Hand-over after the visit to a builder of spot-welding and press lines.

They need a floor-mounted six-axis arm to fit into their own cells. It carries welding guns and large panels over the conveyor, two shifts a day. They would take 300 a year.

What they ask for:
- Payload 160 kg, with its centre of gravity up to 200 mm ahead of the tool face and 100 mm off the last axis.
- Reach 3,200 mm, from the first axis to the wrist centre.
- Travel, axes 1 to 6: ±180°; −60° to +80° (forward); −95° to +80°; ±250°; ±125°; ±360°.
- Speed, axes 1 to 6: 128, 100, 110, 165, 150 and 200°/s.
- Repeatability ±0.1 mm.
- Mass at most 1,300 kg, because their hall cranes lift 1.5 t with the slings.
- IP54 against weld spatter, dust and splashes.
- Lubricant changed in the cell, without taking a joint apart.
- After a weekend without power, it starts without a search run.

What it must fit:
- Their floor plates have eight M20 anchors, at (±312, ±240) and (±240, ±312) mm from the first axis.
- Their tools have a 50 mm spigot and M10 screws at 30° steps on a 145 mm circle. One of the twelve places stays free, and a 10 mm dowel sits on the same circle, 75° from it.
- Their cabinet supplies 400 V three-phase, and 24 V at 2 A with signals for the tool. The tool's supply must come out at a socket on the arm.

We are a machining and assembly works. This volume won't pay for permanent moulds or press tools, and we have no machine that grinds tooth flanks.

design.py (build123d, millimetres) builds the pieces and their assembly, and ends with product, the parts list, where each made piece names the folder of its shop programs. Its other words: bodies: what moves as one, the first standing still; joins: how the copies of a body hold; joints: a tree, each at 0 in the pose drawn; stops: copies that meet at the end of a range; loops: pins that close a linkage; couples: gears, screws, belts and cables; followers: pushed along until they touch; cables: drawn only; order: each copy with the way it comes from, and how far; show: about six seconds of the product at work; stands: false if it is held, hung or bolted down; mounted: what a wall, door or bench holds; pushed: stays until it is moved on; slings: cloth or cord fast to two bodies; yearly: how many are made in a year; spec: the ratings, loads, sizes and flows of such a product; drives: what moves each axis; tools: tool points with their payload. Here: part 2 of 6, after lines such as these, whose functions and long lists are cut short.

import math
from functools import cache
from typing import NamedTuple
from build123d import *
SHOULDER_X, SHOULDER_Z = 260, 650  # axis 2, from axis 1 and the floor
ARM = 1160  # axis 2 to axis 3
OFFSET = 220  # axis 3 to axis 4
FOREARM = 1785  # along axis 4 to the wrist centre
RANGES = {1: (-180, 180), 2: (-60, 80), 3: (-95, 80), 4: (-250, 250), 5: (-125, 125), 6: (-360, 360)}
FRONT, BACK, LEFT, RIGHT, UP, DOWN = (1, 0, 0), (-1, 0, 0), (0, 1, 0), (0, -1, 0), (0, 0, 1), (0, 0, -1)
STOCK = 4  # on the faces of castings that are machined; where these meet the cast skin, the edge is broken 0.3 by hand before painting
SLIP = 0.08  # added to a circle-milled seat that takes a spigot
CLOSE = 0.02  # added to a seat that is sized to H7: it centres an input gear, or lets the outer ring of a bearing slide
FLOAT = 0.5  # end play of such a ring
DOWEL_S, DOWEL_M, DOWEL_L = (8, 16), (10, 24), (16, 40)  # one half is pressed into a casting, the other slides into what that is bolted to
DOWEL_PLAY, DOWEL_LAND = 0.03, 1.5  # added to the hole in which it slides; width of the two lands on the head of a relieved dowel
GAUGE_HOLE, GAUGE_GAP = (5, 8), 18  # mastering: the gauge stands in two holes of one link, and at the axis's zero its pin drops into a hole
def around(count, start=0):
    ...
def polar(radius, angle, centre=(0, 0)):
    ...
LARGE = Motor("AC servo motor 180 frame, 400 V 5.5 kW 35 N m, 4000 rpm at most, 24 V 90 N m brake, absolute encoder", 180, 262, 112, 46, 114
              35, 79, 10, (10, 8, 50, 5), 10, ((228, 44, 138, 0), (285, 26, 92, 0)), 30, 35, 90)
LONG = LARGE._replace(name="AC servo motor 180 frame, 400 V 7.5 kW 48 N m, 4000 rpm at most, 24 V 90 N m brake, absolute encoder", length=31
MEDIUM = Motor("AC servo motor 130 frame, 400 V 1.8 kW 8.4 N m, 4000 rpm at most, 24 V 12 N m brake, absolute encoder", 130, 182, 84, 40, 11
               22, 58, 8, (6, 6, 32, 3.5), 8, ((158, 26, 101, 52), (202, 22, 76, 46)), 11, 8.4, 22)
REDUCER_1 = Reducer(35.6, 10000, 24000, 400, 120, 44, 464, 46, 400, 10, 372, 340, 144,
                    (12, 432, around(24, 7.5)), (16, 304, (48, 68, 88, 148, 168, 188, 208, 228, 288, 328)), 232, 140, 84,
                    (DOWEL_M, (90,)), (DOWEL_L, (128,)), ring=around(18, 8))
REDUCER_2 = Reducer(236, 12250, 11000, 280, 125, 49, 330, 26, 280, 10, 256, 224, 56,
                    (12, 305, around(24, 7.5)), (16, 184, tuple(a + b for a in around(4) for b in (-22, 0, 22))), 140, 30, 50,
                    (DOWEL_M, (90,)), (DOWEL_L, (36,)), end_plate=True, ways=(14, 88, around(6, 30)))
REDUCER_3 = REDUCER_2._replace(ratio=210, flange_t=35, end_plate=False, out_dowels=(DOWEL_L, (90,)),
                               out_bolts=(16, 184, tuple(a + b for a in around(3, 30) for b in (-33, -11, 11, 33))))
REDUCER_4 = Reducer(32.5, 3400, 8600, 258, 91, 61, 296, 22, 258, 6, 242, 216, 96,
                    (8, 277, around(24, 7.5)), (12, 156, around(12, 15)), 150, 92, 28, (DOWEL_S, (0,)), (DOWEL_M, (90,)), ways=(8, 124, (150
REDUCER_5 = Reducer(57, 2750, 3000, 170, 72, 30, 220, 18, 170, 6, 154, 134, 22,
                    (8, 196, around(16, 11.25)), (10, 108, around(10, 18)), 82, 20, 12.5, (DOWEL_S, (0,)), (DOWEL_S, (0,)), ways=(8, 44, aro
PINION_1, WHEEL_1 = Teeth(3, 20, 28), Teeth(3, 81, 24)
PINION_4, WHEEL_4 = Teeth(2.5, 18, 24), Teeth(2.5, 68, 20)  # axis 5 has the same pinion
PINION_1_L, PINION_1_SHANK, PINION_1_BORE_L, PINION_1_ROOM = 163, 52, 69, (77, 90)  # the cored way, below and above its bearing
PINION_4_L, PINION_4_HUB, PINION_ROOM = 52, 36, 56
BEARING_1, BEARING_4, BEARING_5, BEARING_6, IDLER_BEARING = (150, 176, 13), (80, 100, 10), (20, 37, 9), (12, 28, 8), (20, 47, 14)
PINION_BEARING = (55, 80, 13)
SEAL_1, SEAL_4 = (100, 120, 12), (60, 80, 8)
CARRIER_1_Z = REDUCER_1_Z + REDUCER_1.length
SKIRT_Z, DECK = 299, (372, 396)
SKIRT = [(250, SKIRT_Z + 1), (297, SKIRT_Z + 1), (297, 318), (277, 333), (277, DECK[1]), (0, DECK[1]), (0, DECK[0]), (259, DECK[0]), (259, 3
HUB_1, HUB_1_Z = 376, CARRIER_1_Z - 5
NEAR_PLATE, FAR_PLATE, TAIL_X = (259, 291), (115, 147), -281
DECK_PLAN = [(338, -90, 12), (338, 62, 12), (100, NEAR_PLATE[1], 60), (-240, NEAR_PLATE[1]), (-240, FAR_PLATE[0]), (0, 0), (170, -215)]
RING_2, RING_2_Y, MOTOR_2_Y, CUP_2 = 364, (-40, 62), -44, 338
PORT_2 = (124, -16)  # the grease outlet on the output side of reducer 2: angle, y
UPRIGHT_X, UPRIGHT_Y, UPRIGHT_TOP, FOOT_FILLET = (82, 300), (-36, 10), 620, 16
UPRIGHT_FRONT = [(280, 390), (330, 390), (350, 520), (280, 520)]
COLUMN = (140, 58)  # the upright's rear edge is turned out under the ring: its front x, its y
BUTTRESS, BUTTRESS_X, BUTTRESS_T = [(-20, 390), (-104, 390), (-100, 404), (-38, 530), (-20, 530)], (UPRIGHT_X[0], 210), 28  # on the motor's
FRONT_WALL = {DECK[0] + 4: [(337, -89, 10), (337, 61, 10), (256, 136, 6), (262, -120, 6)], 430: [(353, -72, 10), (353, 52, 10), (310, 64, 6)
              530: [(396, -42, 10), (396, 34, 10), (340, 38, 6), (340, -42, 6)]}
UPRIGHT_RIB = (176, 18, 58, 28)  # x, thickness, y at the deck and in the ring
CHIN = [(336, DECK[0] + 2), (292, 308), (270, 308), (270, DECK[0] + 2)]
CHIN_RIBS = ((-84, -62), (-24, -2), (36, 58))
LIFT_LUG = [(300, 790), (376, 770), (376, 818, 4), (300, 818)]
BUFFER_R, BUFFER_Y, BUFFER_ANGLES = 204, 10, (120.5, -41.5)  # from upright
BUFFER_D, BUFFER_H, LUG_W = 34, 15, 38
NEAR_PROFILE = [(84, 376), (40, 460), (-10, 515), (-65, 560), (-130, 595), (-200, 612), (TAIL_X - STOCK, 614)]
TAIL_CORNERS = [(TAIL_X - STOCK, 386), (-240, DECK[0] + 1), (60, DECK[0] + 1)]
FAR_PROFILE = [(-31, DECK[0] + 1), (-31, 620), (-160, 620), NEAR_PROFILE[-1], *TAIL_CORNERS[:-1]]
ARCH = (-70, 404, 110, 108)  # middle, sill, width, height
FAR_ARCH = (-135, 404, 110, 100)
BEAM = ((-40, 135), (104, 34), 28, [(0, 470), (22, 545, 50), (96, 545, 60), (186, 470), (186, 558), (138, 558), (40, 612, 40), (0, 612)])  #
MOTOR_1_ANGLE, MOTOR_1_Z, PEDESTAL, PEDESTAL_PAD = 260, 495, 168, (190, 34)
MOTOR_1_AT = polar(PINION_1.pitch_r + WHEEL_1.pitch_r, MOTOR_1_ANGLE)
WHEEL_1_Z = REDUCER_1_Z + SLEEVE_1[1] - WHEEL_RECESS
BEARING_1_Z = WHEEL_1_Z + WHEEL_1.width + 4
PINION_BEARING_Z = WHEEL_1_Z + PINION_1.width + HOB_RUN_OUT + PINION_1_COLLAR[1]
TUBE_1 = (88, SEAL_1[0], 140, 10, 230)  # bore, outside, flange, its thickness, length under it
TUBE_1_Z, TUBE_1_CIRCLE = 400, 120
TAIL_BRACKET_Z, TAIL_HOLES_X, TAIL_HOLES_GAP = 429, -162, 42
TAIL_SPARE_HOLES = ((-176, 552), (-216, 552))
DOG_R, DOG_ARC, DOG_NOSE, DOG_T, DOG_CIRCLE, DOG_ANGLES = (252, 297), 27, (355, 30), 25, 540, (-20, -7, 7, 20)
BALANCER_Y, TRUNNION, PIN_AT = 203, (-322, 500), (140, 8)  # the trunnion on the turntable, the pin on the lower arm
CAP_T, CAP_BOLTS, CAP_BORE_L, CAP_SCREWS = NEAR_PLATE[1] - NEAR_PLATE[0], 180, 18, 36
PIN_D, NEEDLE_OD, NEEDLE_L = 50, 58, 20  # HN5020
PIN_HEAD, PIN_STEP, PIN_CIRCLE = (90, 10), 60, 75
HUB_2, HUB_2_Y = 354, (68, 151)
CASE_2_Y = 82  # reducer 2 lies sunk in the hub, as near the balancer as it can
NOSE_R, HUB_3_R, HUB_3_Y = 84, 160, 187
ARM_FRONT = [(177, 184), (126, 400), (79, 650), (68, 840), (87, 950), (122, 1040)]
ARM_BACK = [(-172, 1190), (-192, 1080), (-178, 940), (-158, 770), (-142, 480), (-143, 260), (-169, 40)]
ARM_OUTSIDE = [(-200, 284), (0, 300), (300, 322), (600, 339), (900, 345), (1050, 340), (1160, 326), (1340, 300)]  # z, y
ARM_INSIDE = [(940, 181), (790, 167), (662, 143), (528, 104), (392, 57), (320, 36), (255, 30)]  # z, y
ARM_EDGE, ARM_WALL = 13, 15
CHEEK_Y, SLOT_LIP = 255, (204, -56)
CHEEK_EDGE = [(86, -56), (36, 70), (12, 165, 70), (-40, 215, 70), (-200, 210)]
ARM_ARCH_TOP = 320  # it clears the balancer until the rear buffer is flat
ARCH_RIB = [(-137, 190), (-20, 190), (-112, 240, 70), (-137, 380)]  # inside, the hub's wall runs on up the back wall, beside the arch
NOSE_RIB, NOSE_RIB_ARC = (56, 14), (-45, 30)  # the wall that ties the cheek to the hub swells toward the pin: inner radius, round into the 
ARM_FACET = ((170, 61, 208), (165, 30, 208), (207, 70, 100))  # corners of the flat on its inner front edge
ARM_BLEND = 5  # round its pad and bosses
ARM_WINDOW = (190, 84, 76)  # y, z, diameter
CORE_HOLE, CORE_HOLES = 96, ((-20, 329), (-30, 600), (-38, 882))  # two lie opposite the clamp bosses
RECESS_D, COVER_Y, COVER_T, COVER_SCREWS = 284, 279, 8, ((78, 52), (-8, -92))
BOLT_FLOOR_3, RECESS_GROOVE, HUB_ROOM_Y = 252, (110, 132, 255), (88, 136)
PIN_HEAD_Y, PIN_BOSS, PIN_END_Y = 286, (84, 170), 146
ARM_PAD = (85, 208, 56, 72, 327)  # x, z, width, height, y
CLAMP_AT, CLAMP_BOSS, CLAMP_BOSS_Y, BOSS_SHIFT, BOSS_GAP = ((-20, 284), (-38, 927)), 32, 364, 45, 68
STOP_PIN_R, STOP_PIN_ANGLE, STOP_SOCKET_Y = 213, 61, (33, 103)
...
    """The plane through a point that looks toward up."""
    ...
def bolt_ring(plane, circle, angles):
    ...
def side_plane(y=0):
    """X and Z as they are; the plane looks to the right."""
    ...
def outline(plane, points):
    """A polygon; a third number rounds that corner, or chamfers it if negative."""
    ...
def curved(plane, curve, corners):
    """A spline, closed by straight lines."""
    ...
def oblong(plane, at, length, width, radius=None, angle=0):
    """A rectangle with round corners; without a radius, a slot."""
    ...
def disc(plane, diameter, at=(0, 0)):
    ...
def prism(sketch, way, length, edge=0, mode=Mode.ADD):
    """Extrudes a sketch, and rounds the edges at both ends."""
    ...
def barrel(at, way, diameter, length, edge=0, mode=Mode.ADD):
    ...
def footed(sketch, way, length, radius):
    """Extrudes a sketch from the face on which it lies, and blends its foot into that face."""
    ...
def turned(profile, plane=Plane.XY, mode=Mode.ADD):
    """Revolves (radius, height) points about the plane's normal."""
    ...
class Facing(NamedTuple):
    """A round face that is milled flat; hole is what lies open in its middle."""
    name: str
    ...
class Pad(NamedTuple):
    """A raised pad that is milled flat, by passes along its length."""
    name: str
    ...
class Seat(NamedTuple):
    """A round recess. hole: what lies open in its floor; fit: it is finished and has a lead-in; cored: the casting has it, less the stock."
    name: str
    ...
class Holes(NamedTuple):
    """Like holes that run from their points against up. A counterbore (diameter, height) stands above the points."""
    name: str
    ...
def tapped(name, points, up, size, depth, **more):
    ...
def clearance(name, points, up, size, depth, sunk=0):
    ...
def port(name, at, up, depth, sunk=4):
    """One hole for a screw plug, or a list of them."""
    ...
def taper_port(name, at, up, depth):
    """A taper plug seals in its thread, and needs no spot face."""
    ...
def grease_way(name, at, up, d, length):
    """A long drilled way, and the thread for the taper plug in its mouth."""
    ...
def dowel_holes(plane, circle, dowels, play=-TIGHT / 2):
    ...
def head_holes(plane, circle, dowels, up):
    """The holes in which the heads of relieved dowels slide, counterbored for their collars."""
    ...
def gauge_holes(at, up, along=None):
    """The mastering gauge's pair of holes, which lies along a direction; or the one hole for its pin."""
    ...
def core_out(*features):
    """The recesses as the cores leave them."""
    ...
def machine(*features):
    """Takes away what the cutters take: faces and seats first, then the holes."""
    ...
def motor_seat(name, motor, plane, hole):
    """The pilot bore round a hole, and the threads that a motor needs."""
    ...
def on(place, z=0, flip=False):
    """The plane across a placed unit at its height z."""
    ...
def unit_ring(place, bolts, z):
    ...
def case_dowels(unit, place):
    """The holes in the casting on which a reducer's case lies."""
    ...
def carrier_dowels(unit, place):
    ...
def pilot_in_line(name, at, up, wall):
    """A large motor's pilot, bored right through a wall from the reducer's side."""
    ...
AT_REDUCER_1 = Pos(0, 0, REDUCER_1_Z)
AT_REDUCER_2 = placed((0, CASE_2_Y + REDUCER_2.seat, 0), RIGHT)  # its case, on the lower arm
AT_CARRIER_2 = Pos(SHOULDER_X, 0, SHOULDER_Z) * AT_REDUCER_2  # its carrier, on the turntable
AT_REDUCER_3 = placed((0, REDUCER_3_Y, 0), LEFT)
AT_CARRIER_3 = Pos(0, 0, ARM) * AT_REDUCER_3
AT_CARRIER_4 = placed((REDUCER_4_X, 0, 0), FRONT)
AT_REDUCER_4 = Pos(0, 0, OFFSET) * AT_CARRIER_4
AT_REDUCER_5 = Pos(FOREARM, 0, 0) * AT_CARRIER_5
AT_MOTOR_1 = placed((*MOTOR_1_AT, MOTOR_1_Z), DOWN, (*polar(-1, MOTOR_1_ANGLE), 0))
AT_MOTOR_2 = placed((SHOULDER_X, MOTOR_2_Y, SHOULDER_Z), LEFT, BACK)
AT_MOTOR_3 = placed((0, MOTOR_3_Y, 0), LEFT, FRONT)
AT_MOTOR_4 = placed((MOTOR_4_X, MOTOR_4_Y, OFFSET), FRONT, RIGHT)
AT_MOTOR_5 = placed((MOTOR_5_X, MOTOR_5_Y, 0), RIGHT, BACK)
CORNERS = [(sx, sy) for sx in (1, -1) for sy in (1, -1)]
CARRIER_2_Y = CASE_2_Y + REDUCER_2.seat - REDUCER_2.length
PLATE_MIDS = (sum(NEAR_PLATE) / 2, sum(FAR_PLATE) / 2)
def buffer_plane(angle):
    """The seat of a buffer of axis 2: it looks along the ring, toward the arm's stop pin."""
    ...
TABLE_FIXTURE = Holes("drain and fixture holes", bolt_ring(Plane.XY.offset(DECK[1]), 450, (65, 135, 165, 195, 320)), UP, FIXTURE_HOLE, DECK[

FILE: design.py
TABLE_UNDER = (
    Pad("seat of the stop dog", (sum(DOG_R) / 2 - 16, 0, SKIRT_Z), DOWN, LEFT, 280, 80),
    Facing("hub", (0, 0, HUB_1_Z), DOWN, HUB_1, REDUCER_1.carrier - 2 * STOCK),
    Seat("seat on carrier 1", (0, 0, HUB_1_Z), DOWN, REDUCER_1.carrier + SLIP, CARRIER_1_Z - HUB_1_Z, 2 * WHEEL_1.tip_r + 4, fit=True),
    Seat("gear room", (0, 0, CARRIER_1_Z), DOWN, 2 * WHEEL_1.tip_r + 12, BEARING_1_Z - CARRIER_1_Z, BEARING_1[1] - 2 * STOCK),
    Seat("bearing seat", (0, 0, BEARING_1_Z), DOWN, BEARING_1[1] + CLOSE, BEARING_1[2] + FLOAT, BEARING_1[1] - 20, fit=True),
    Seat("relief", (0, 0, BEARING_1_Z + BEARING_1[2] + FLOAT), DOWN, BEARING_1[1] - 10, 5 - FLOAT, TUBE_1[1] - 2 * STOCK),
    Seat("bore of the cable tube", (0, 0, BEARING_1_Z + BEARING_1[2] + 5), DOWN, TUBE_1[1], TUBE_1_Z - BEARING_1_Z - BEARING_1[2], TUBE_1[1] - 2 * STOCK, fit=True),
    tapped("dog screws", bolt_ring(Plane.XY.offset(SKIRT_Z), DOG_CIRCLE, DOG_ANGLES), DOWN, 12, 24),
    carrier_dowels(REDUCER_1, AT_REDUCER_1))
TABLE_GRIP = 69
TABLE_BOLTS = unit_ring(AT_REDUCER_1, REDUCER_1.out_bolts, REDUCER_1.length + TABLE_GRIP)
TABLE_TOP = (
    Pad("pad of motor 1", (*MOTOR_1_AT, MOTOR_1_Z), UP, (*polar(1, MOTOR_1_ANGLE - 90), 0), PEDESTAL_PAD[0], PEDESTAL_PAD[0]),
    *motor_seat("motor 1", LARGE, on(AT_MOTOR_1, flip=True), PINION_1_ROOM[1]),
    Seat("seat of the cable tube", (0, 0, TUBE_1_Z + 2), UP, TUBE_1[2] + 2, 2, TUBE_1[1] - 2 * STOCK, cored=False),
    Seat("mouth of its bore", (0, 0, TUBE_1_Z), UP, TUBE_1[1], 8, TUBE_1[1], fit=True, cored=False),
    clearance("carrier bolts", [p for p in TABLE_BOLTS if p.Y > -100], UP, 16, TABLE_GRIP, 15),
    clearance("carrier bolts under the motor", [p for p in TABLE_BOLTS if p.Y < -100], UP, 16, TABLE_GRIP, 113))
PINION_SEAT = Seat("seat of the pinion's bearing", (*MOTOR_1_AT, PINION_BEARING_Z + PINION_BEARING[2] + 3), UP, PINION_BEARING[1] + CLOSE, PINION_BEARING[2] + 5, PINION_1_ROOM[0], fit=True)
TABLE_CUP = (
    Facing("rim of the ring", (SHOULDER_X, RING_2_Y[1], SHOULDER_Z), LEFT, RING_2, CUP_2 - 2 * STOCK),
    Seat("cup of reducer 2", (SHOULDER_X, RING_2_Y[1], SHOULDER_Z), LEFT, CUP_2, RING_2_Y[1] - CARRIER_2_Y - 6, REDUCER_2.carrier - 2 * STOCK),
    Seat("seat on carrier 2", (SHOULDER_X, CARRIER_2_Y + 6, SHOULDER_Z), LEFT, REDUCER_2.carrier + CLOSE, 6, LARGE.pilot - 2 * STOCK, fit=True),
    pilot_in_line("motor 2", (SHOULDER_X, CARRIER_2_Y, SHOULDER_Z), LEFT, CARRIER_2_Y - MOTOR_2_Y),
    carrier_dowels(REDUCER_2, AT_CARRIER_2))
TABLE_MOTOR = (
    Pad("pad of motor 2", (SHOULDER_X, MOTOR_2_Y, SHOULDER_Z), RIGHT, FRONT, LARGE.frame + 50, LARGE.frame + 50),
    *motor_seat("motor 2", LONG, on(AT_MOTOR_2, flip=True), LARGE.pilot),
    clearance("carrier bolts", unit_ring(AT_CARRIER_2, REDUCER_2.out_bolts, REDUCER_2.length + 32), RIGHT, 16, 32, 19))
TABLE_TAIL = (*[Pad("seat of a trunnion cap", (TAIL_X, y, TRUNNION[1]), BACK, UP, 250, CAP_T) for y in PLATE_MIDS],
              tapped("cap bolts", [Vector(TAIL_X, y, TRUNNION[1] + s * CAP_BOLTS / 2) for y in PLATE_MIDS for s in (1, -1)], BACK, 16, 28))
TABLE_JIG = (
    tapped("tube screws", bolt_ring(Plane.XY.offset(TUBE_1_Z), TUBE_1_CIRCLE, around(4, 10)), UP, 6, 12),
    tapped("bracket screws", [Vector(TAIL_HOLES_X, NEAR_PLATE[1], TAIL_BRACKET_Z + s * TAIL_HOLES_GAP / 2) for s in (1, -1)], LEFT, 8, 14),
    tapped("trunk clamp screws", [Vector(TRUNK_CLAMP_AT[0] + s * TRUNK_CLAMP.holes / 2, TRUNK_CLAMP_AT[1], DECK[1]) for s in (1, -1)], UP, TRUNK_CLAMP.screw, 12),
    tapped("riser clamp screws", [Vector(RISER_CLAMP_AT) + (0, s * RISER_CLAMP.holes / 2, 0) for s in (1, -1)], BACK, RISER_CLAMP.screw, 12),
    tapped("threads for the user", [Vector(x, NEAR_PLATE[1], z) for x, z in TAIL_SPARE_HOLES], LEFT, 12, 18),
    gauge_holes((0, -SKIRT[1][0], (SKIRT[1][1] + SKIRT[2][1]) / 2), RIGHT),
    gauge_holes((SHOULDER_X - RING_2 / 2, RING_2_Y[1] - GAUGE_GAP, SHOULDER_Z), BACK, LEFT),
    *[tapped("buffer stud", [buffer_plane(a).origin], tuple(buffer_plane(a).z_dir), 8, 16) for a in BUFFER_ANGLES])
TABLE_PORT = port("grease inlet of axis 1", (*polar(108, 172), DECK[1] - 3), UP, DECK[1] - 3 - BEARING_1_Z)
PORT_2_WAY = Vector(polar(1, PORT_2[0])[0], 0, polar(1, PORT_2[0])[1])
TABLE_OUTLET = grease_way("grease outlet of axis 2", Vector(SHOULDER_X, PORT_2[1], SHOULDER_Z) + PORT_2_WAY * RING_2 / 2, PORT_2_WAY, 11, math.ceil((RING_2 - LARGE.pilot) / 2) + 1)


def arch(plane, middle, sill, width, height):
    return outline(plane, [(middle - width / 2, sill, 10), (middle + width / 2, sill, 10), (middle + width / 2, sill + height, width / 2 - 1), (middle - width / 2, sill + height, width / 2 - 1)])


@cache
def cast_turntable():
    with BuildPart() as table:
        turned(SKIRT)
        pad = outline(Plane.XZ.rotated((0, 0, -DOG_ARC)), [(SKIRT[0][0], SKIRT_Z - STOCK), (SKIRT[1][0], SKIRT_Z - STOCK), SKIRT[1], SKIRT[0]])
        revolve(pad, Axis.Z, 2 * DOG_ARC)
        prism(outline(Plane.XY.offset(DECK[0]), DECK_PLAN), UP, DECK[1] - DECK[0])
        barrel((0, 0, HUB_1_Z - STOCK), UP, HUB_1, DECK[0] - HUB_1_Z + 10)
        for angle in (0, *around(6, 30)):  # ribs under the deck
            prism(oblong(Plane.XY.offset(316), polar(224, angle), 84, 20 if angle else 36, 0, angle), UP, 62)
        for y0, y1 in CHIN_RIBS:
            prism(outline(side_plane(y0), CHIN), LEFT, y1 - y0)
        barrel((0, 0, DECK[1] - 4), UP, TUBE_1[2] + 14, TUBE_1_Z + 6 - DECK[1])
        # pedestal of motor 1
        barrel((*MOTOR_1_AT, HUB_1_Z + 3), UP, PEDESTAL - 60, 70)
        barrel((*MOTOR_1_AT, DECK[0] - 2), UP, PEDESTAL, MOTOR_1_Z - DECK[0] - 10)
        prism(oblong(Plane.XY.offset(MOTOR_1_Z - PEDESTAL_PAD[1]), MOTOR_1_AT, PEDESTAL_PAD[0], PEDESTAL_PAD[0], 20, MOTOR_1_ANGLE), UP, PEDESTAL_PAD[1] + STOCK)
        barrel((*MOTOR_1_AT, WHEEL_1_Z - 2), UP, PINION_1_ROOM[0], 200, mode=Mode.SUBTRACT)
        barrel(PINION_SEAT.at, UP, PINION_1_ROOM[1], 200, mode=Mode.SUBTRACT)
        # shoulder: the ring on its ribbed upright
        barrel((SHOULDER_X, RING_2_Y[0], SHOULDER_Z), LEFT, RING_2, RING_2_Y[1] - RING_2_Y[0] + STOCK, 3)
        barrel((SHOULDER_X, MOTOR_2_Y - STOCK, SHOULDER_Z), LEFT, LARGE.frame + 50, 12)
        (rear, front), (right, left), (rib, thick, wide, narrow) = UPRIGHT_X, UPRIGHT_Y, UPRIGHT_RIB
        plan = [(rear, right, 8), (front, right, 4), (front, left, 4), (COLUMN[0], left, 22), (*COLUMN, 10), (rear, COLUMN[1], 10)]
        footed(outline(Plane.XY.offset(DECK[1]), plan), UP, UPRIGHT_TOP - DECK[1], FOOT_FILLET)
        prism(outline(side_plane(right), UPRIGHT_FRONT), LEFT, left - right)
        for x in BUTTRESS_X:
            prism(outline(Plane.YZ.offset(x), BUTTRESS), FRONT, BUTTRESS_T, 5)
        prism(outline(Plane.YZ.offset(rib), [(0, DECK[1] - 6), (wide, DECK[1] - 6), (narrow, 500), (0, 500)]), FRONT, thick, 4)
        loft([outline(Plane.XY.offset(z), points) for z, points in FRONT_WALL.items()])
        barrel((SHOULDER_X, HUB_2_Y[0] - 1, SHOULDER_Z), LEFT, 2 * (PIN_AT[0] + NOSE_R + 6), 40, mode=Mode.SUBTRACT)  # sweep of the arm's nose
        prism(outline(side_plane(RING_2_Y[0] + 1), LIFT_LUG), LEFT, 26)
        for angle in BUFFER_ANGLES:
            seat = buffer_plane(angle)
            lug = Plane(seat.origin - Vector(0, LUG_W / 2, 0), x_dir=seat.x_dir, z_dir=seat.x_dir.cross(seat.z_dir))
            prism(outline(lug, [(22, 0), (22, -32, 6), (-50, -92), (-50, 0)]), LEFT, LUG_W, 2)
        # tail: two plates for the balancer, and the beam that ties the far one to the ring and its column
        with BuildPart():
            extrude(curved(side_plane(NEAR_PLATE[0]), NEAR_PROFILE, TAIL_CORNERS), amount=CAP_T, dir=LEFT)
            fillet(edges().filter_by(GeomType.BSPLINE), 5)
        prism(outline(side_plane(FAR_PLATE[0]), FAR_PROFILE), LEFT, CAP_T, 5)
        way = (Vector(BEAM[1]) - Vector(BEAM[0])).normalized()
        across = way.cross(Vector(UP))
        prism(outline(Plane(Vector(BEAM[0]) - across * BEAM[2] / 2, x_dir=way, z_dir=across), BEAM[3]), across, BEAM[2], 4)
        prism(arch(side_plane(NEAR_PLATE[0] - 1), *ARCH), LEFT, CAP_T + 2, mode=Mode.SUBTRACT)
        prism(arch(side_plane(FAR_PLATE[0] - 1), *FAR_ARCH), LEFT, CAP_T + 2, mode=Mode.SUBTRACT)
        barrel((SHOULDER_X, RING_2_Y[1] + STOCK, SHOULDER_Z), LEFT, RING_2 + 16, 90, mode=Mode.SUBTRACT)  # room for the arm's hub
        barrel((0, 0, TUBE_1_Z + 2), UP, TUBE_1[2] + 4, 100, mode=Mode.SUBTRACT)  # way of the cable tube
        core_out(*TABLE_UNDER, *TABLE_TOP, *TABLE_CUP)
    return table.part


def make_turntable():
    with BuildPart() as table:
        add(cast_turntable())
        machine(TABLE_FIXTURE, *TABLE_UNDER, *TABLE_TOP, PINION_SEAT, *TABLE_CUP, *TABLE_MOTOR, *TABLE_TAIL, *TABLE_JIG, TABLE_PORT)
        machine(*TABLE_OUTLET)
    return table.part


# ================================================================ lower arm
CARRIER_3_Y = REDUCER_3_Y + REDUCER_3.length
PIN = (PIN_AT[0], PIN_HEAD_Y - PIN_HEAD[1], PIN_AT[1])
CLAMP_BOSSES = [[Vector(x + s * BOSS_GAP / 2, CLAMP_BOSS_Y, z + way * BOSS_SHIFT) for s in (1, -1)] for (x, z), way in zip(CLAMP_AT, (1, -1))]
ARM_SHOULDER = (
    Facing("rim of the hub", (0, HUB_2_Y[0], 0), RIGHT, HUB_2, REDUCER_2.body - 2 * STOCK),
    Seat("room for the case flange", (0, HUB_2_Y[0], 0), RIGHT, REDUCER_2.flange + 4, CASE_2_Y - HUB_2_Y[0], REDUCER_2.body - 2 * STOCK, cored=False),
    Seat("bore of reducer 2", (0, CASE_2_Y, 0), RIGHT, REDUCER_2.body + SLIP, REDUCER_2.seat + 3, fit=True),
    Seat("socket of the stop pin", (STOP_PIN_AT[0], STOP_SOCKET_Y[0], STOP_PIN_AT[1]), RIGHT, STOP_PIN[0], STOP_SOCKET_Y[1] - STOP_SOCKET_Y[0]),
    tapped("case bolts", unit_ring(AT_REDUCER_2, REDUCER_2.case_bolts, REDUCER_2.seat), RIGHT, 12, 24),
    tapped("stop pin", [Vector(STOP_PIN_AT[0], STOP_SOCKET_Y[1], STOP_PIN_AT[1])], RIGHT, STOP_PIN[2], STOP_PIN[3] + 3),
    case_dowels(REDUCER_2, AT_REDUCER_2))
ARM_ELBOW = (
    Seat("room for reducer 3", (0, HUB_3_Y, ARM), RIGHT, REDUCER_3.body + 8, CARRIER_3_Y - 6 - HUB_3_Y, REDUCER_3.carrier - 2 * STOCK),
    Seat("seat on carrier 3", (0, CARRIER_3_Y - 6, ARM), RIGHT, REDUCER_3.carrier + SLIP, 6, fit=True),
    carrier_dowels(REDUCER_3, AT_CARRIER_3))
ARM_RECESS = (
    Seat("recess", (0, 346, ARM), LEFT, RECESS_D, 346 - COVER_Y + COVER_T),
    clearance("carrier bolts", unit_ring(AT_CARRIER_3, REDUCER_3.out_bolts, BOLT_FLOOR_3 - REDUCER_3_Y), LEFT, 16, BOLT_FLOOR_3 - CARRIER_3_Y, 20),
    tapped("cover screws", [Vector(x, COVER_Y - COVER_T, ARM + z) for x, z in COVER_SCREWS], LEFT, 8, 14),
    port("grease inlet of axis 3", (0, COVER_Y - COVER_T - 5, ARM), LEFT, COVER_Y - COVER_T - 5 - CARRIER_3_Y, 6))
ARM_PIN = (
    Seat("room for the pin's head", (PIN[0], 304, PIN[2]), LEFT, PIN_HEAD[0] + 2, 304 - PIN[1], PIN_STEP - 2 * STOCK),
    Seat("bore in the cheek", PIN, LEFT, PIN_STEP, PIN[1] - CHEEK_Y + 1, PIN_STEP - 2 * STOCK, fit=True),
    Seat("bore in the hub", (PIN[0], PIN_BOSS[1], PIN[2]), LEFT, PIN_D, PIN_BOSS[1] - PIN_END_Y + 3, fit=True),
    tapped("pin screws", bolt_ring(facing(PIN, LEFT), PIN_CIRCLE, around(3, 30)), LEFT, 6, 11))
ARM_FITTINGS = (
    Pad("pad", (ARM_PAD[0], ARM_PAD[4], ARM_PAD[1]), LEFT, FRONT, ARM_PAD[2], ARM_PAD[3]),
    tapped("pad threads", [Vector(ARM_PAD[0] + sx * 14, ARM_PAD[4], ARM_PAD[1] + sz * 19) for sx, sz in CORNERS], LEFT, 6, 10))
ARM_FIXTURE = tapped("clamp plate screws", [p for pair in CLAMP_BOSSES for p in pair], LEFT, 8, 60, through=True)  # they also hold the casting on the mill
ARM_PORT = port("grease inlet of axis 2", (22, HUB_2_Y[1] - 4, -108), LEFT, HUB_2_Y[1] - 4 - CASE_2_Y - REDUCER_2.seat - 3, 5)


def elbow_buffer_plane(end):
    """The seat of a buffer of axis 3: it looks at the side of the elbow's block, when that is just past this end of its range."""
    sense = math.copysign(1, end)
    angle = STOP_BLOCK[1] - end - sense * OVERRUN
    out, along = [Vector(x, 0, z) for x, z in (polar(1, angle), polar(sense, angle + 90))]
    return Plane(Vector(0, BUFFER_3_Y, ARM) + out * BUFFER_3_R - along * (STOP_BLOCK[2] / 2 + BUFFER_H), x_dir=out, z_dir=along)


BUFFERS_3 = [elbow_buffer_plane(end) for end in RANGES[3]]
ARM_JIG = (*[tapped("buffer stud", [seat.origin], tuple(seat.z_dir), 8, 16) for seat in BUFFERS_3],
           gauge_holes((-HUB_2 / 2, CASE_2_Y + GAUGE_GAP, 0), BACK),
           gauge_holes(BUFFERS_3[1].from_local_coords((LUG_3_TIP, 0, -6)) + Vector(0, GAUGE_GAP, 0), BUFFERS_3[1].x_dir))


def arm_side(wall=0):
    """The arm seen from the side: nose, bowed front, upper hub, back."""
    nose = [polar(NOSE_R - wall, a, PIN_AT) for a in range(-170, 6, 35)]
    top = [polar(HUB_3_R - wall, a, (0, ARM)) for a in range(-10, 131, 35)]
    return curved(side_plane(0), [*nose, *[(x - wall, z) for x, z in ARM_FRONT], *top, *[(x + wall, z) for x, z in ARM_BACK]], [(0, ARM_BACK[-1][1])])


def arm_front(wall=0):
    """The arm seen from ahead: it cranks outward from the shoulder to pass the elbow."""
    outside = [(y - wall, z) for z, y in ARM_OUTSIDE]
    inside = [(HUB_3_Y + wall, 1020), *[(y + wall, z) for z, y in ARM_INSIDE]]
    low = [(HUB_2_Y[1], 205), (HUB_2_Y[1], outside[0][1])] if wall else [(33, 205), (HUB_2_Y[0] + 1, 95), (HUB_2_Y[0] + 1, outside[0][1])]
    with BuildSketch(Plane.YZ.offset(-300)) as sketch:
        with BuildLine():
            Spline(*outside)
            Polyline(outside[-1], (inside[0][0], outside[-1][1]), inside[0])
            Spline(*inside, tangents=((0, -1), (0, -1)))
            Polyline(inside[-1], *low, outside[0])
        make_face()
    return sketch.sketch

@cache
def cast_lower_arm():
    with BuildPart() as room:
        extrude(arm_side(ARM_WALL), amount=400, dir=LEFT)
        extrude(arm_front(ARM_WALL), amount=600, dir=FRONT, mode=Mode.INTERSECT)
        barrel((0, 0, ARM), LEFT, 2 * HUB_3_R + 20, 400, mode=Mode.SUBTRACT)
        prism(oblong(side_plane(CHEEK_Y), (PIN_AT[0], -20), 260, 250, 40), LEFT, 100, mode=Mode.SUBTRACT)  # the cheek stays solid
        barrel((0, 0, 0), LEFT, 2 * BUFFER_R + 70, HUB_2_Y[1] - 30, mode=Mode.SUBTRACT)
        with BuildPart():  # it runs on round the hub, into the nose
            extrude(Pos(0, HUB_ROOM_Y[0]) * arm_side(ARM_WALL), amount=HUB_ROOM_Y[1] - HUB_ROOM_Y[0], dir=LEFT)
            barrel((0, 0, 0), LEFT, 2 * BUFFER_R + 90, HUB_2_Y[1], mode=Mode.INTERSECT)
            for (x, z), d in (((0, 0), HUB_2 - 10), (PIN_AT, PIN_BOSS[0])):
                barrel((x, 0, z), LEFT, d, HUB_2_Y[1], mode=Mode.SUBTRACT)
        boss = STOP_PIN[0] + 24  # round the stop pin, and on to the hub
        prism(oblong(side_plane(0), polar(STOP_PIN_R - 20, STOP_PIN_ANGLE), boss + 40, boss, None, STOP_PIN_ANGLE), LEFT, HUB_2_Y[1] - 4, mode=Mode.SUBTRACT)
    with BuildPart() as arm:
        extrude(arm_side(), amount=400, dir=LEFT)
        extrude(arm_front(), amount=600, dir=FRONT, mode=Mode.INTERSECT)
        cheek = max(arm.faces(), key=lambda f: f.center().Y)
        chamfer(cheek.edges().sort_by(SortBy.LENGTH)[-1], ARM_EDGE)
        with BuildPart():
            prism(oblong(side_plane(ARM_PAD[4] - 22), ARM_PAD[:2], ARM_PAD[2], ARM_PAD[3], 8), LEFT, 22 + STOCK)
            for p in CLAMP_BOSSES[0] + CLAMP_BOSSES[1]:
                y = 314 if p.Z < ARM / 2 else 335
                turned([(0, y), (CLAMP_BOSS / 2 + 3, y), (CLAMP_BOSS / 2 - 1, CLAMP_BOSS_Y, 2), (0, CLAMP_BOSS_Y)], facing((p.X, 0, p.Z), LEFT))
        cheek = max((f for f in arm.faces() if f.inner_wires()), key=lambda f: f.area)
        fillet([e for foot in cheek.inner_wires() for e in foot.edges()], ARM_BLEND)
        prism(outline(side_plane(HUB_2_Y[1]), [*CHEEK_EDGE, (-200, -200), (CHEEK_EDGE[0][0], -200)]), LEFT, 250, mode=Mode.SUBTRACT)
        add(room.part, mode=Mode.SUBTRACT)
        corner, inward, downward = Vector(ARM_FACET[0]), *[Vector(p) - Vector(ARM_FACET[0]) for p in ARM_FACET[1:]]
        facet = Plane(corner, x_dir=inward, z_dir=inward.cross(downward))
        prism(oblong(facet, (0, 100), 120, 200, 0), facet.z_dir, 40, mode=Mode.SUBTRACT)
        prism(outline(side_plane(HUB_ROOM_Y[1]), ARCH_RIB), LEFT, HUB_2_Y[1] - HUB_ROOM_Y[1])
        (inner, blend), (start, end), pin = NOSE_RIB, NOSE_RIB_ARC, Axis((PIN_AT[0], 0, PIN_AT[1]), RIGHT)
        rib = [(PIN_STEP / 2, PIN_END_Y), (PIN_STEP / 2, PIN_BOSS[1]), (inner, PIN_BOSS[1], blend), (inner, CHEEK_Y + 5), (NOSE_R - 4, CHEEK_Y + 5), (NOSE_R - 4, PIN_END_Y)]
        revolve(outline(Plane(pin.position).rotated((0, -start, 0)), rib), pin, end - start)
        # the balancer's slot, and its arch in the back wall
        prism(outline(side_plane(HUB_2_Y[1]), [(SLOT_LIP[0] + 30, SLOT_LIP[1] - 16), (PIN_AT[0] + 30, SLOT_LIP[1] + 18), (60, 60), (-200, 60), (-200, -200), (240, -200)]), LEFT, CHEEK_Y - HUB_2_Y[1], mode=Mode.SUBTRACT)
        prism(arch(Plane.YZ.offset(-220), BALANCER_Y + 8, 100, 2 * (BALANCER_Y + 8 - HUB_2_Y[1]), ARM_ARCH_TOP - 100), FRONT, 150, mode=Mode.SUBTRACT)
        barrel((0, HUB_2_Y[0] - STOCK, 0), LEFT, HUB_2, HUB_2_Y[1] - HUB_2_Y[0] + STOCK, 3)
        barrel((0, 0, 0), LEFT, RING_2 + 16, HUB_2_Y[0] - STOCK, mode=Mode.SUBTRACT)  # room for the turntable's ring
        barrel((PIN_AT[0], HUB_2_Y[1] - 6, PIN_AT[1]), LEFT, PIN_BOSS[0], PIN_BOSS[1] - HUB_2_Y[1] + 6, 3)
        barrel((240, ARM_WINDOW[0], ARM_WINDOW[1] + 10), polar(1, 195)[:1] + (0,) + polar(1, 195)[1:], ARM_WINDOW[2], 75, mode=Mode.SUBTRACT)
        for x, z in CORE_HOLES:
            barrel((x, 20, z), LEFT, CORE_HOLE, 200, mode=Mode.SUBTRACT)
        with BuildPart():  # the lugs for the buffers of axis 3
            for seat, (profile, root) in zip(BUFFERS_3, LUGS_3):
                lug = Plane(seat.origin + Vector(0, LUG_3_Y - BUFFER_3_Y, 0), x_dir=seat.x_dir, z_dir=seat.x_dir.cross(seat.z_dir))
                prism(outline(lug, profile), LEFT, root - LUG_3_Y)
            barrel((0, 0, ARM), LEFT, REDUCER_3.flange + 8, HUB_3_Y + 1, mode=Mode.SUBTRACT)
        inner, outer, y = RECESS_GROOVE
        turned([(inner, y, 6), (outer, y, 6), (outer, COVER_Y), (inner, COVER_Y)], facing((0, 0, ARM), LEFT), Mode.SUBTRACT)
        barrel((0, 0, 0), LEFT, REDUCER_2.body + SLIP - 2 * STOCK, CASE_2_Y, mode=Mode.SUBTRACT)
        core_out(*ARM_SHOULDER, *ARM_ELBOW, *ARM_RECESS, *ARM_PIN)
    return arm.part


def make_lower_arm():
    with BuildPart() as arm:
        add(cast_lower_arm())
        machine(*ARM_SHOULDER, *ARM_ELBOW, *ARM_RECESS, *ARM_PIN, *ARM_FITTINGS, *ARM_JIG, ARM_FIXTURE, ARM_PORT)
    return arm.part


# ================================================================ elbow housing
AXIS_4 = facing((0, 0, OFFSET), FRONT)
ELBOW_RING = (
    Facing("seat of reducer 3", (0, RING_3_Y[1], 0), LEFT, RING_3, REDUCER_3.body - 2 * STOCK),
    Seat("bore of reducer 3", (0, RING_3_Y[1], 0), LEFT, REDUCER_3.body + CLOSE, REDUCER_3.seat + 3, REDUCER_3.body - 20, fit=True),
    pilot_in_line("motor 3", (0, MOTOR_3_Y + MOTOR_3_WALL, 0), LEFT, MOTOR_3_WALL),
    tapped("case bolts", unit_ring(AT_REDUCER_3, REDUCER_3.case_bolts, REDUCER_3.seat), LEFT, 12, 24),
    case_dowels(REDUCER_3, AT_REDUCER_3),
    *[Pad("pad", (x, ELBOW_PAD_Y, z), LEFT, FRONT, *ELBOW_PAD) for x, z in ELBOW_PADS],
    tapped("pad threads", [Vector(x + s * 19, ELBOW_PAD_Y, z) for x, z in ELBOW_PADS for s in (1, -1)], LEFT, 6, 10),
    tapped("bracket screws", [Vector(BRACKET_X + s * BRACKET_HOLES / 2, BRACKET_Y, BRACKET_Z) for s in (1, -1)], LEFT, 8, 14))
ELBOW_MOTOR_3 = (
    Pad("pad of motor 3", (0, MOTOR_3_Y, 0), RIGHT, UP, LARGE.frame + 8, LARGE.frame + 8),
    *motor_seat("motor 3", LARGE, on(AT_MOTOR_3, flip=True), LARGE.pilot),
    tapped("socket bracket screws", [Vector(SOCKET_PAD[0], SOCKET_PAD[2], SOCKET_PAD[1] + s * 20) for s in (1, -1)], RIGHT, 6, 12))
ELBOW_BARREL = (
    Facing("front of the barrel", (BARREL_4_X[1], 0, OFFSET), FRONT, BARREL_4, REDUCER_4.flange + 2 - 2 * STOCK),
    Seat("room for the case flange", (BARREL_4_X[1], 0, OFFSET), FRONT, REDUCER_4.flange + 2, BARREL_4_X[1] - CASE_4_X, REDUCER_4.body - 2 * STOCK),
    Seat("bore of reducer 4", (CASE_4_X, 0, OFFSET), FRONT, REDUCER_4.body + SLIP, REDUCER_4.seat + 2, 2 * WHEEL_4.tip_r + 2, fit=True),
    Seat("gear room", (REDUCER_4_X - 2, 0, OFFSET), FRONT, 2 * WHEEL_4.tip_r + 10, REDUCER_4_X - 2 - BEARING_4_X + 2, SEAL_4[0] - 2),
    Seat("cable way", (BEARING_4_X - 2, 0, OFFSET), FRONT, SEAL_4[0] + 6, BEARING_4_X - REAR_HUB[1], SEAL_4[0] - 2),
    Seat("bearing seat", (BEARING_4_X - 2, 0, OFFSET), FRONT, BEARING_4[1] + CLOSE, BEARING_4[2] - 2 + FLOAT, SEAL_4[0] + 6, fit=True, cored=False),
    Seat("relief", (BEARING_4_X - BEARING_4[2] - FLOAT, 0, OFFSET), FRONT, BEARING_4[1] - 8, 3 - FLOAT, SEAL_4[0] + 6, cored=False),
    Seat("seal bore", (BEARING_4_X - BEARING_4[2] - 3, 0, OFFSET), FRONT, SEAL_4[1], SEAL_4[2] + 1, SEAL_4[0] + 6, fit=True, cored=False),
    tapped("case bolts", unit_ring(AT_REDUCER_4, REDUCER_4.case_bolts, REDUCER_4.seat), FRONT, 8, 21),
    case_dowels(REDUCER_4, AT_REDUCER_4))
ELBOW_MOTOR_4 = (
    Pad("pad of motor 4", (MOTOR_4_X, MOTOR_4_Y, OFFSET), BACK, UP, MEDIUM.frame + 4, MEDIUM.frame + 4),
    Seat("pinion bore", (MOTOR_4_X, MOTOR_4_Y, OFFSET), BACK, PINION_ROOM, 72, cored=False),
    *motor_seat("motor 4", MEDIUM, on(AT_MOTOR_4, flip=True), PINION_ROOM))
PORT_4_X, PORT_3_WAY = 194, Vector(-1, 0, -1).normalized()
ELBOW_INLET = port("grease inlet of axis 4", (PORT_4_X, 145, OFFSET - 36), LEFT, 64, 10)
ELBOW_OUTLET = taper_port("grease outlet of axis 3", Vector(0, 93, 0) + PORT_3_WAY * RING_3 / 2, PORT_3_WAY, 40)
ZERO_3_WAY, ELBOW_BOSS_WAY = [Vector(x, 0, z) for x, z in (polar(1, ZERO_3), polar(1, ELBOW_BOSS[0]))]
ELBOW_GAUGES = (gauge_holes(Vector(0, ZERO_PAD[2] + ZERO_PAD[3] / 2, 0) + ZERO_3_WAY * (RING_3 + ZERO_PAD[0]) / 2, ZERO_3_WAY, LEFT),
                gauge_holes((CHIN_PAD[0] + CHIN_PAD[5], *CHIN_PAD[1:3]), FRONT, LEFT))


@cache
def cast_elbow_housing():
    front = BARREL_4_X[1]
    with BuildPart() as web:  # from the barrel's chin down to the ring
        extrude(curved(side_plane(-60), WEB, [(140, -40), *[(x - WEB_T * 0.7, z + WEB_T * 0.7) for x, z in WEB[-2::-1]], (WEB[0][0] - 14, OFFSET), (WEB[0][0], OFFSET)]), amount=60 + SIDE_WALL_Y[1], dir=LEFT)
        prism(outline(side_plane(SIDE_WALL_Y[0]), WEB_ROOT), RIGHT, SIDE_WALL_Y[0] - WEB_EDGE[0][1])
        extrude(curved(Plane.XY.offset(-100), WEB_EDGE, [(100, WEB_EDGE[-1][1]), (100, -100), (300, -100)]), amount=400, dir=UP, mode=Mode.SUBTRACT)
        extrude(curved(side_plane(SIDE_WALL_Y[0]), WEB, [(100, 100), (BARREL_4_X[0] + 4, OFFSET), (WEB[0][0], OFFSET)]), amount=SIDE_WALL_Y[1] - SIDE_WALL_Y[0], dir=LEFT)
        slope = min((f for f in web.faces() if f.geom_type != GeomType.PLANE), key=lambda f: f.distance_to((240, 140, 17)))
        fillet(slope.edges().sort_by(Axis.Y)[-1], 16)
        prism(outline(side_plane(SIDE_WALL_Y[0] + 10), SIDE_POCKET), LEFT, 40, mode=Mode.SUBTRACT)
        barrel(Vector(WEB_HOLE[0]) + Vector(20, 0, -22), (-20, 0, 22), WEB_HOLE[1], 70, mode=Mode.SUBTRACT)
    with BuildPart() as elbow:
        turned([(0, RING_3_Y[0]), (RING_3 / 2 - 16, RING_3_Y[0], 10), (RING_3 / 2, 70, 30), (RING_3 / 2, RING_3_Y[1] + STOCK), (0, RING_3_Y[1] + STOCK)], facing((0, 0, 0), LEFT))
        prism(oblong(side_plane(MOTOR_3_Y - STOCK), (0, 0), LARGE.frame + 8, LARGE.frame + 8, 18), LEFT, RING_3_Y[0] + 10)
        turned([(0, REAR_HUB[1]), (REAR_HUB[0] / 2, REAR_HUB[1], 4), (REAR_HUB[0] / 2, BARREL_4_X[0]), (BARREL_4 / 2 - 8, BARREL_4_X[0], 24), (BARREL_4 / 2, 215),
                (BARREL_4 / 2, front + STOCK), (0, front + STOCK)], AXIS_4)
        prism(oblong(Plane.YZ.offset(MOTOR_4_X - STOCK), (MOTOR_4_Y, OFFSET), MEDIUM.frame + 4, MEDIUM.frame + 4, 14), FRONT, 44)
        add(web.part)
        with BuildPart():  # the pierced fin behind the barrel
            prism(curved(side_plane(FIN_Y[0]), FIN, [(-100, 35), (215, 150)]), LEFT, FIN_Y[1] - FIN_Y[0], 9)
            prism(outline(side_plane(FIN_Y[0] - 1), FIN_WINDOW), LEFT, 40, mode=Mode.SUBTRACT)
            prism(outline(side_plane(FIN_Y[0] + 10), FIN_POCKET), LEFT, 40, mode=Mode.SUBTRACT)
        radius, angle, size, y = STOP_BLOCK
        prism(oblong(side_plane(SIDE_WALL_Y[0] + 4), polar(radius, angle), size, size, 5, angle), LEFT, y - SIDE_WALL_Y[0] - 4, 2)
        prism(oblong(side_plane(y - 24), polar(radius, angle), size - 24, size - 24, 4, angle), LEFT, 30, mode=Mode.SUBTRACT)
        for at in ELBOW_PADS:
            prism(oblong(side_plane(122), at, *ELBOW_PAD, 8), LEFT, ELBOW_PAD_Y + STOCK - 122)
        prism(oblong(side_plane(FIN_Y[1] - 12), (BRACKET_X, BRACKET_Z), BRACKET_HOLES + 24, 26, 6), LEFT, BRACKET_Y - FIN_Y[1] + 12)
        prism(oblong(side_plane(SOCKET_PAD[2]), SOCKET_PAD[:2], 30, 64, 6), LEFT, 40)
        angle, radius, length, width = BARREL_LUG
        out = (0, *polar(1, 90 - angle))
        prism(oblong(Plane(Vector(0, 0, OFFSET) + Vector(out) * 146, x_dir=FRONT, z_dir=out), (front - 2 - length / 2, 0), length, width, 3), out, radius - 146)
        prism(oblong(side_plane(ZERO_PAD[2]), polar(RING_3 / 2, ZERO_3), *ZERO_PAD[:2], 3, ZERO_3), LEFT, ZERO_PAD[3])
        prism(oblong(Plane.YZ.offset(CHIN_PAD[0]), CHIN_PAD[1:3], *CHIN_PAD[3:5], 4), FRONT, CHIN_PAD[5])
        barrel(Vector(0, ELBOW_BOSS[1], 0) + ELBOW_BOSS_WAY * ELBOW_BOSS[3], -ELBOW_BOSS_WAY, ELBOW_BOSS[2], 60, 3)
        barrel((front + STOCK, 0, OFFSET), FRONT, BARREL_4 + 6, 20, mode=Mode.SUBTRACT)
        turned([(0, MOTOR_3_WALL), (110, MOTOR_3_WALL, 16), (REDUCER_3.body / 2 - 10, 84), (REDUCER_3.body / 2 - 10, 110), (0, 110)], facing((0, MOTOR_3_Y, 0), LEFT), Mode.SUBTRACT)
        core_out(*ELBOW_RING, *ELBOW_BARREL)
    return elbow.part


def make_elbow_housing():
    with BuildPart() as elbow:
        add(cast_elbow_housing())
        machine(*ELBOW_RING, *ELBOW_MOTOR_3, *ELBOW_BARREL, *ELBOW_MOTOR_4, ELBOW_INLET, ELBOW_OUTLET, *ELBOW_GAUGES)
    return elbow.part


# ================================================================ spacer tube
ALONG = facing((0, 0, 0), FRONT)
SPACER_HUB = (238, CARRIER_4_X - 4)  # diameter, x
TUBE_MOUTH = 2  # 30 degree lead-in for the O-ring of the cable tube: its length
TUBE_CORE = TUBE_4_SPIGOT[0] - 2 * STOCK
CHIN_WAY = (Vector(0, *CHIN_PAD[1:3]) - Vector(0, 0, OFFSET)).normalized()
PORT_4_WAY, REAR_COLLAR_X = Vector(0, *polar(1, REDUCER_4.ways[2][0])), sum(REAR_COLLAR[1:]) / 2
SPACER_OUTLET = grease_way("grease outlet of axis 4", Vector(REAR_COLLAR_X, 0, 0) + PORT_4_WAY * REAR_COLLAR[0] / 2, PORT_4_WAY, REDUCER_4.ways[0], (REAR_COLLAR[0] - REDUCER_4.ways[1]) / 2)
SPACER_REAR = (
    Facing("hub", (SPACER_HUB[1], 0, 0), BACK, SPACER_HUB[0], TUBE_CORE),
    Seat("seat on carrier 4", (SPACER_HUB[1], 0, 0), BACK, REDUCER_4.carrier + SLIP, 4, TUBE_CORE, fit=True, cored=False),
    Seat("bore of the cable tube", (CARRIER_4_X, 0, 0), BACK, TUBE_4_SPIGOT[0] + SLIP, INNER_FLANGE_X - CARRIER_4_X + STOCK + 1, TUBE_CORE, fit=True),
    Holes("grease way from the carrier", unit_ring(AT_CARRIER_4, REDUCER_4.ways, REDUCER_4.length), BACK, REDUCER_4.ways[0] + 2, REAR_COLLAR_X - CARRIER_4_X + 5),
    carrier_dowels(REDUCER_4, AT_CARRIER_4))
SPACER_FRONT = (
    Facing("front collar", (JOINT_X, 0, 0), FRONT, FRONT_COLLAR[0], JOINT_BORE),
    dowel_holes(ALONG.offset(JOINT_X), JOINT_CIRCLE, JOINT_DOWELS))
COLLAR_HOLES = clearance("collar screws", bolt_ring(ALONG.offset(FRONT_COLLAR[1]), JOINT_CIRCLE, JOINT_ANGLES), BACK, 8, JOINT_X - FRONT_COLLAR[1])
SPACER_BOLTS = clearance("carrier bolts", unit_ring(AT_CARRIER_4, REDUCER_4.out_bolts, INNER_FLANGE_X - REDUCER_4_X), FRONT, REDUCER_4.out_bolts[0], INNER_FLANGE_X - CARRIER_4_X)
INNER_FACE = Facing("seat of the bolts and the cable tube", (INNER_FLANGE_X, 0, 0), FRONT, INNER_SEAT - 4)
SPACER_HATCH = (
    Pad("hatch face", (HATCH_X, HATCH_Y, 0), LEFT, UP, HATCH[1] + 8, HATCH[0] + 8),
    tapped("hatch screws", [Vector(HATCH_X + x, HATCH_Y, z) for x, z in HATCH_SCREWS], LEFT, 5, 11))
SPACER_JIG = (
    tapped("tube screws", bolt_ring(ALONG.offset(INNER_FLANGE_X), TUBE_4_CIRCLE, around(4)), FRONT, 5, 11),
    tapped("clamp screws", [Vector(*LEAD_CLAMP_AT, s * LEAD_CLAMP.holes / 2) for s in (1, -1)], LEFT, LEAD_CLAMP.screw, 12),
    tapped("twin clamp screw", [Vector(COUPLER_X, LEAD_CLAMP_AT[1], 0)], LEFT, 8, 12),
    gauge_holes(Vector(REAR_COLLAR_X, 0, 0) + CHIN_WAY * REAR_COLLAR[0] / 2, CHIN_WAY),
    tapped("pad threads", [Vector(TUBE_PAD[0], s * 30, TUBE_PAD[3]) for s in (1, -1)], UP, 6, 9))


@cache
def cast_spacer_tube():
    r, bore = SPACER_D / 2, SPACER_D / 2 - SPACER_WALL
    (rear_d, rear_0, rear_1), (front_d, front_0, _) = REAR_COLLAR, FRONT_COLLAR
    with BuildPart() as tube:
        turned([(0, SPACER_HUB[1] - STOCK), (SPACER_HUB[0] / 2, SPACER_HUB[1] - STOCK), (SPACER_HUB[0] / 2, rear_0), (rear_d / 2, rear_0, 2), (rear_d / 2, rear_1, 2),
                (r, rear_1, 5), (r, front_0 - STOCK, 4), (front_d / 2, front_0 - STOCK, 2), (front_d / 2, JOINT_X + STOCK), (0, JOINT_X + STOCK)], ALONG)
        loft([oblong(side_plane(y), (HATCH_X, 0), HATCH[0] + grow, HATCH[1] + grow) for y, grow in ((100, 30), (HATCH_Y + STOCK, 3))])
        fillet([e for e in tube.edges(Select.NEW) if e.center().Y < HATCH_Y], HATCH_BLEND)
        prism(oblong(Plane.XY.offset(bore), (TUBE_PAD[0], 0), *TUBE_PAD[1:3], 6), UP, TUBE_PAD[3] - bore)
        turned([(0, INNER_FLANGE_X + STOCK), (bore, INNER_FLANGE_X + STOCK, 10), (bore, JOINT_X - 44), (JOINT_BORE / 2, JOINT_X - 18), (JOINT_BORE / 2, JOINT_X + 10), (0, JOINT_X + 10)], ALONG, Mode.SUBTRACT)
        for x, width, length in ((LEAD_CLAMP_AT[0], LEAD_CLAMP.width + 10, LEAD_CLAMP.holes + 20), (COUPLER_X, TWIN_CLAMP[1] + 6, TWIN_CLAMP[0] + 3)):
            prism(oblong(side_plane(LEAD_CLAMP_AT[1]), (x, 0), width, length, 6), RIGHT, 14)
        for start, y, out in ((LEAD_CLAMP_AT[0], LEAD_CLAMP_AT[1], RIGHT), (HATCH_X + 40, -LEAD_CLAMP_AT[1], LEFT)):
            prism(oblong(side_plane(y), ((start + FEED_RIB[1]) / 2, 0), FEED_RIB[1] - start, FEED_RIB[0], 6), out, 14)
        prism(oblong(side_plane(90), (HATCH_X, 0), *HATCH_OPENING), LEFT, 60, mode=Mode.SUBTRACT)
        barrel((SPACER_HUB[1] - 2 * STOCK, 0, 0), FRONT, TUBE_CORE, 50, mode=Mode.SUBTRACT)
    return tube.part


def make_spacer_tube():
    with BuildPart() as tube:
        add(cast_spacer_tube())
        seat = ALONG.offset(FRONT_COLLAR[1])
        prism(disc(seat, FRONT_COLLAR[0] + 2) - disc(seat, COLLAR_SEAT), BACK, STOCK + 2, mode=Mode.SUBTRACT)
        machine(*SPACER_REAR, *SPACER_FRONT, COLLAR_HOLES, *SPACER_HATCH, INNER_FACE, SPACER_BOLTS, *SPACER_JIG)
        machine(*SPACER_OUTLET)
        turned([(0, -TUBE_MOUTH), (TUBE_4_SPIGOT[0] / 2, -TUBE_MOUTH), (TUBE_4_SPIGOT[0] / 2 + TUBE_MOUTH * math.tan(math.radians(30)), 0), (0, 0)], ALONG.offset(INNER_FLANGE_X), Mode.SUBTRACT)
    return tube.part


# ================================================================ wrist body
LID_5_MID, LID_5_SPAN = (FOREARM + MOTOR_5_X) / 2, FOREARM - MOTOR_5_X
LID_5_SCREWS = [polar(LID_5_CIRCLE / 2, a, (s * LID_5_SPAN / 2, 0)) for s in (1, -1) for a in (90 - s * 22.5, 90 - s * 67.5, s * 22.5 - 90, s * 67.5 - 90)]
LID_5_SCREWS += [(x, s * LID_5_CIRCLE / 2) for x in (-85, 0, 85) for s in (1, -1)]
WRIST_JOINT = (
    Pad("face of the collar", (JOINT_X, 0, 0), BACK, UP, FRONT_COLLAR[0], FRONT_COLLAR[0]),
    tapped("collar screws", bolt_ring(ALONG.offset(JOINT_X), JOINT_CIRCLE, JOINT_ANGLES), BACK, 8, 17),
    dowel_holes(ALONG.offset(JOINT_X), JOINT_CIRCLE, (DOWEL_S, JOINT_DOWELS[1][:1]), DOWEL_PLAY)._replace(up=BACK),
    head_holes(ALONG.offset(JOINT_X), JOINT_CIRCLE, (DOWEL_S, JOINT_DOWELS[1][1:]), BACK))
WRIST_INSIDE = (
    Facing("seat of reducer 5", (FOREARM, CASE_5_Y, 0), LEFT, RING_5, REDUCER_5.body - 2 * STOCK),
    Seat("bore of reducer 5", (FOREARM, CASE_5_Y, 0), LEFT, REDUCER_5.body + SLIP, CASE_5_Y - BEARING_5_Y, fit=True),
    Seat("bearing seat", (FOREARM, BEARING_5_Y, 0), LEFT, BEARING_5[1] + CLOSE / 2, BEARING_5[2] + FLOAT, BEARING_5[1] - 4, fit=True, cored=False),
    tapped("case bolts", unit_ring(AT_REDUCER_5, REDUCER_5.case_bolts, REDUCER_5.seat), LEFT, 8, 20),
    case_dowels(REDUCER_5, AT_REDUCER_5),
    Seat("pinion bore", (MOTOR_5_X, MOTOR_5_Y, 0), LEFT, PINION_ROOM, MOTOR_5_Y - GEAR_FLOOR + 1, cored=False),
    *motor_seat("motor 5", MEDIUM, on(AT_MOTOR_5, flip=True), PINION_ROOM))
WRIST_FIXTURE = tapped("bracket screws", [Vector(*GUIDE_AT, s * GUIDE_HOLES / 2) for s in (1, -1)], LEFT, 8, GUIDE_AT[1] - GEAR_FLOOR, through=True)  # they also hold the casting on the mill
WRIST_OUTSIDE = (
    Pad("rim of the gear case", (LID_5_MID, CHEEK_5_Y[0], 0), RIGHT, FRONT, LID_5_SPAN + LID_5 + 4, LID_5 + 4),
    Seat("way of the input shaft", (FOREARM, GEAR_FLOOR, 0), RIGHT, BEARING_5[1] - 4, 13, cored=False),
    *[Facing("boss of an idler axle", (x, AXLE_Y, 0), RIGHT, AXLE_BOSS) for x in IDLER_X],
    *[Seat("seat of an idler axle", (x, AXLE_Y, 0), RIGHT, AXLE[0], AXLE[3], fit=True, cored=False) for x in IDLER_X],
    Holes("grease ways to reducer 5", bolt_ring(side_plane(GEAR_FLOOR).shift_origin((FOREARM, GEAR_FLOOR, 0)), 108, (230, 270, 310)), RIGHT, 12, BEARING_5_Y - GEAR_FLOOR, through=True),
    tapped("axle screws", [Vector(x, AXLE_Y + AXLE[3], 0) for x in IDLER_X], RIGHT, 8, 18),
    tapped("cover screws", [Vector(LID_5_MID + x, CHEEK_5_Y[0], z) for x, z in LID_5_SCREWS], RIGHT, 6, 14))
WRIST_JIG = tuple(tapped("pad threads", [Vector(x + s * 20 * (l > w), y + s * 22 * (w > l), side * z) for x, y, l, w, z in WRIST_PADS for s in (1, -1)], (0, 0, side), 6, 8) for side in (1, -1))
WRIST_GAUGE = gauge_holes((FOREARM, CASE_5_Y - GAUGE_GAP, RING_5 / 2), UP, LEFT)


def wrist_section(x, y0, y1, half, fullness, wall=0):
    """A section of the wrist body: round at the collar, fuller toward the cheek."""
    def point(angle):
        c, s = polar(sum(abs(v) ** fullness for v in polar(1, angle)) ** (-1 / fullness), angle)
        return Vector((y0 + y1) / 2 + ((y1 - y0) / 2 - wall) * c, (half - wall) * s)
    with BuildSketch(Plane.YZ.offset(x)) as sketch:
        with BuildLine():
            add(Edge.make_spline([point(a) for a in around(16, 180)], periodic=True, parameters=list(range(17))))
        make_face()
    return sketch.sketch


def spine_section(x, y, height, wall=0):
    return oblong(Plane.YZ.offset(x), ((y + wall - 10) / 2, 0), -10 - y - wall, height - 2 * wall, 28 - wall)


def scoop(shift=0):
    return curved(Plane.XY.offset(-150), [(x - shift * 0.6, y - shift * 0.8) for x, y in SCOOP], [(1720, 200), (1320 - shift * 0.6, 200)])
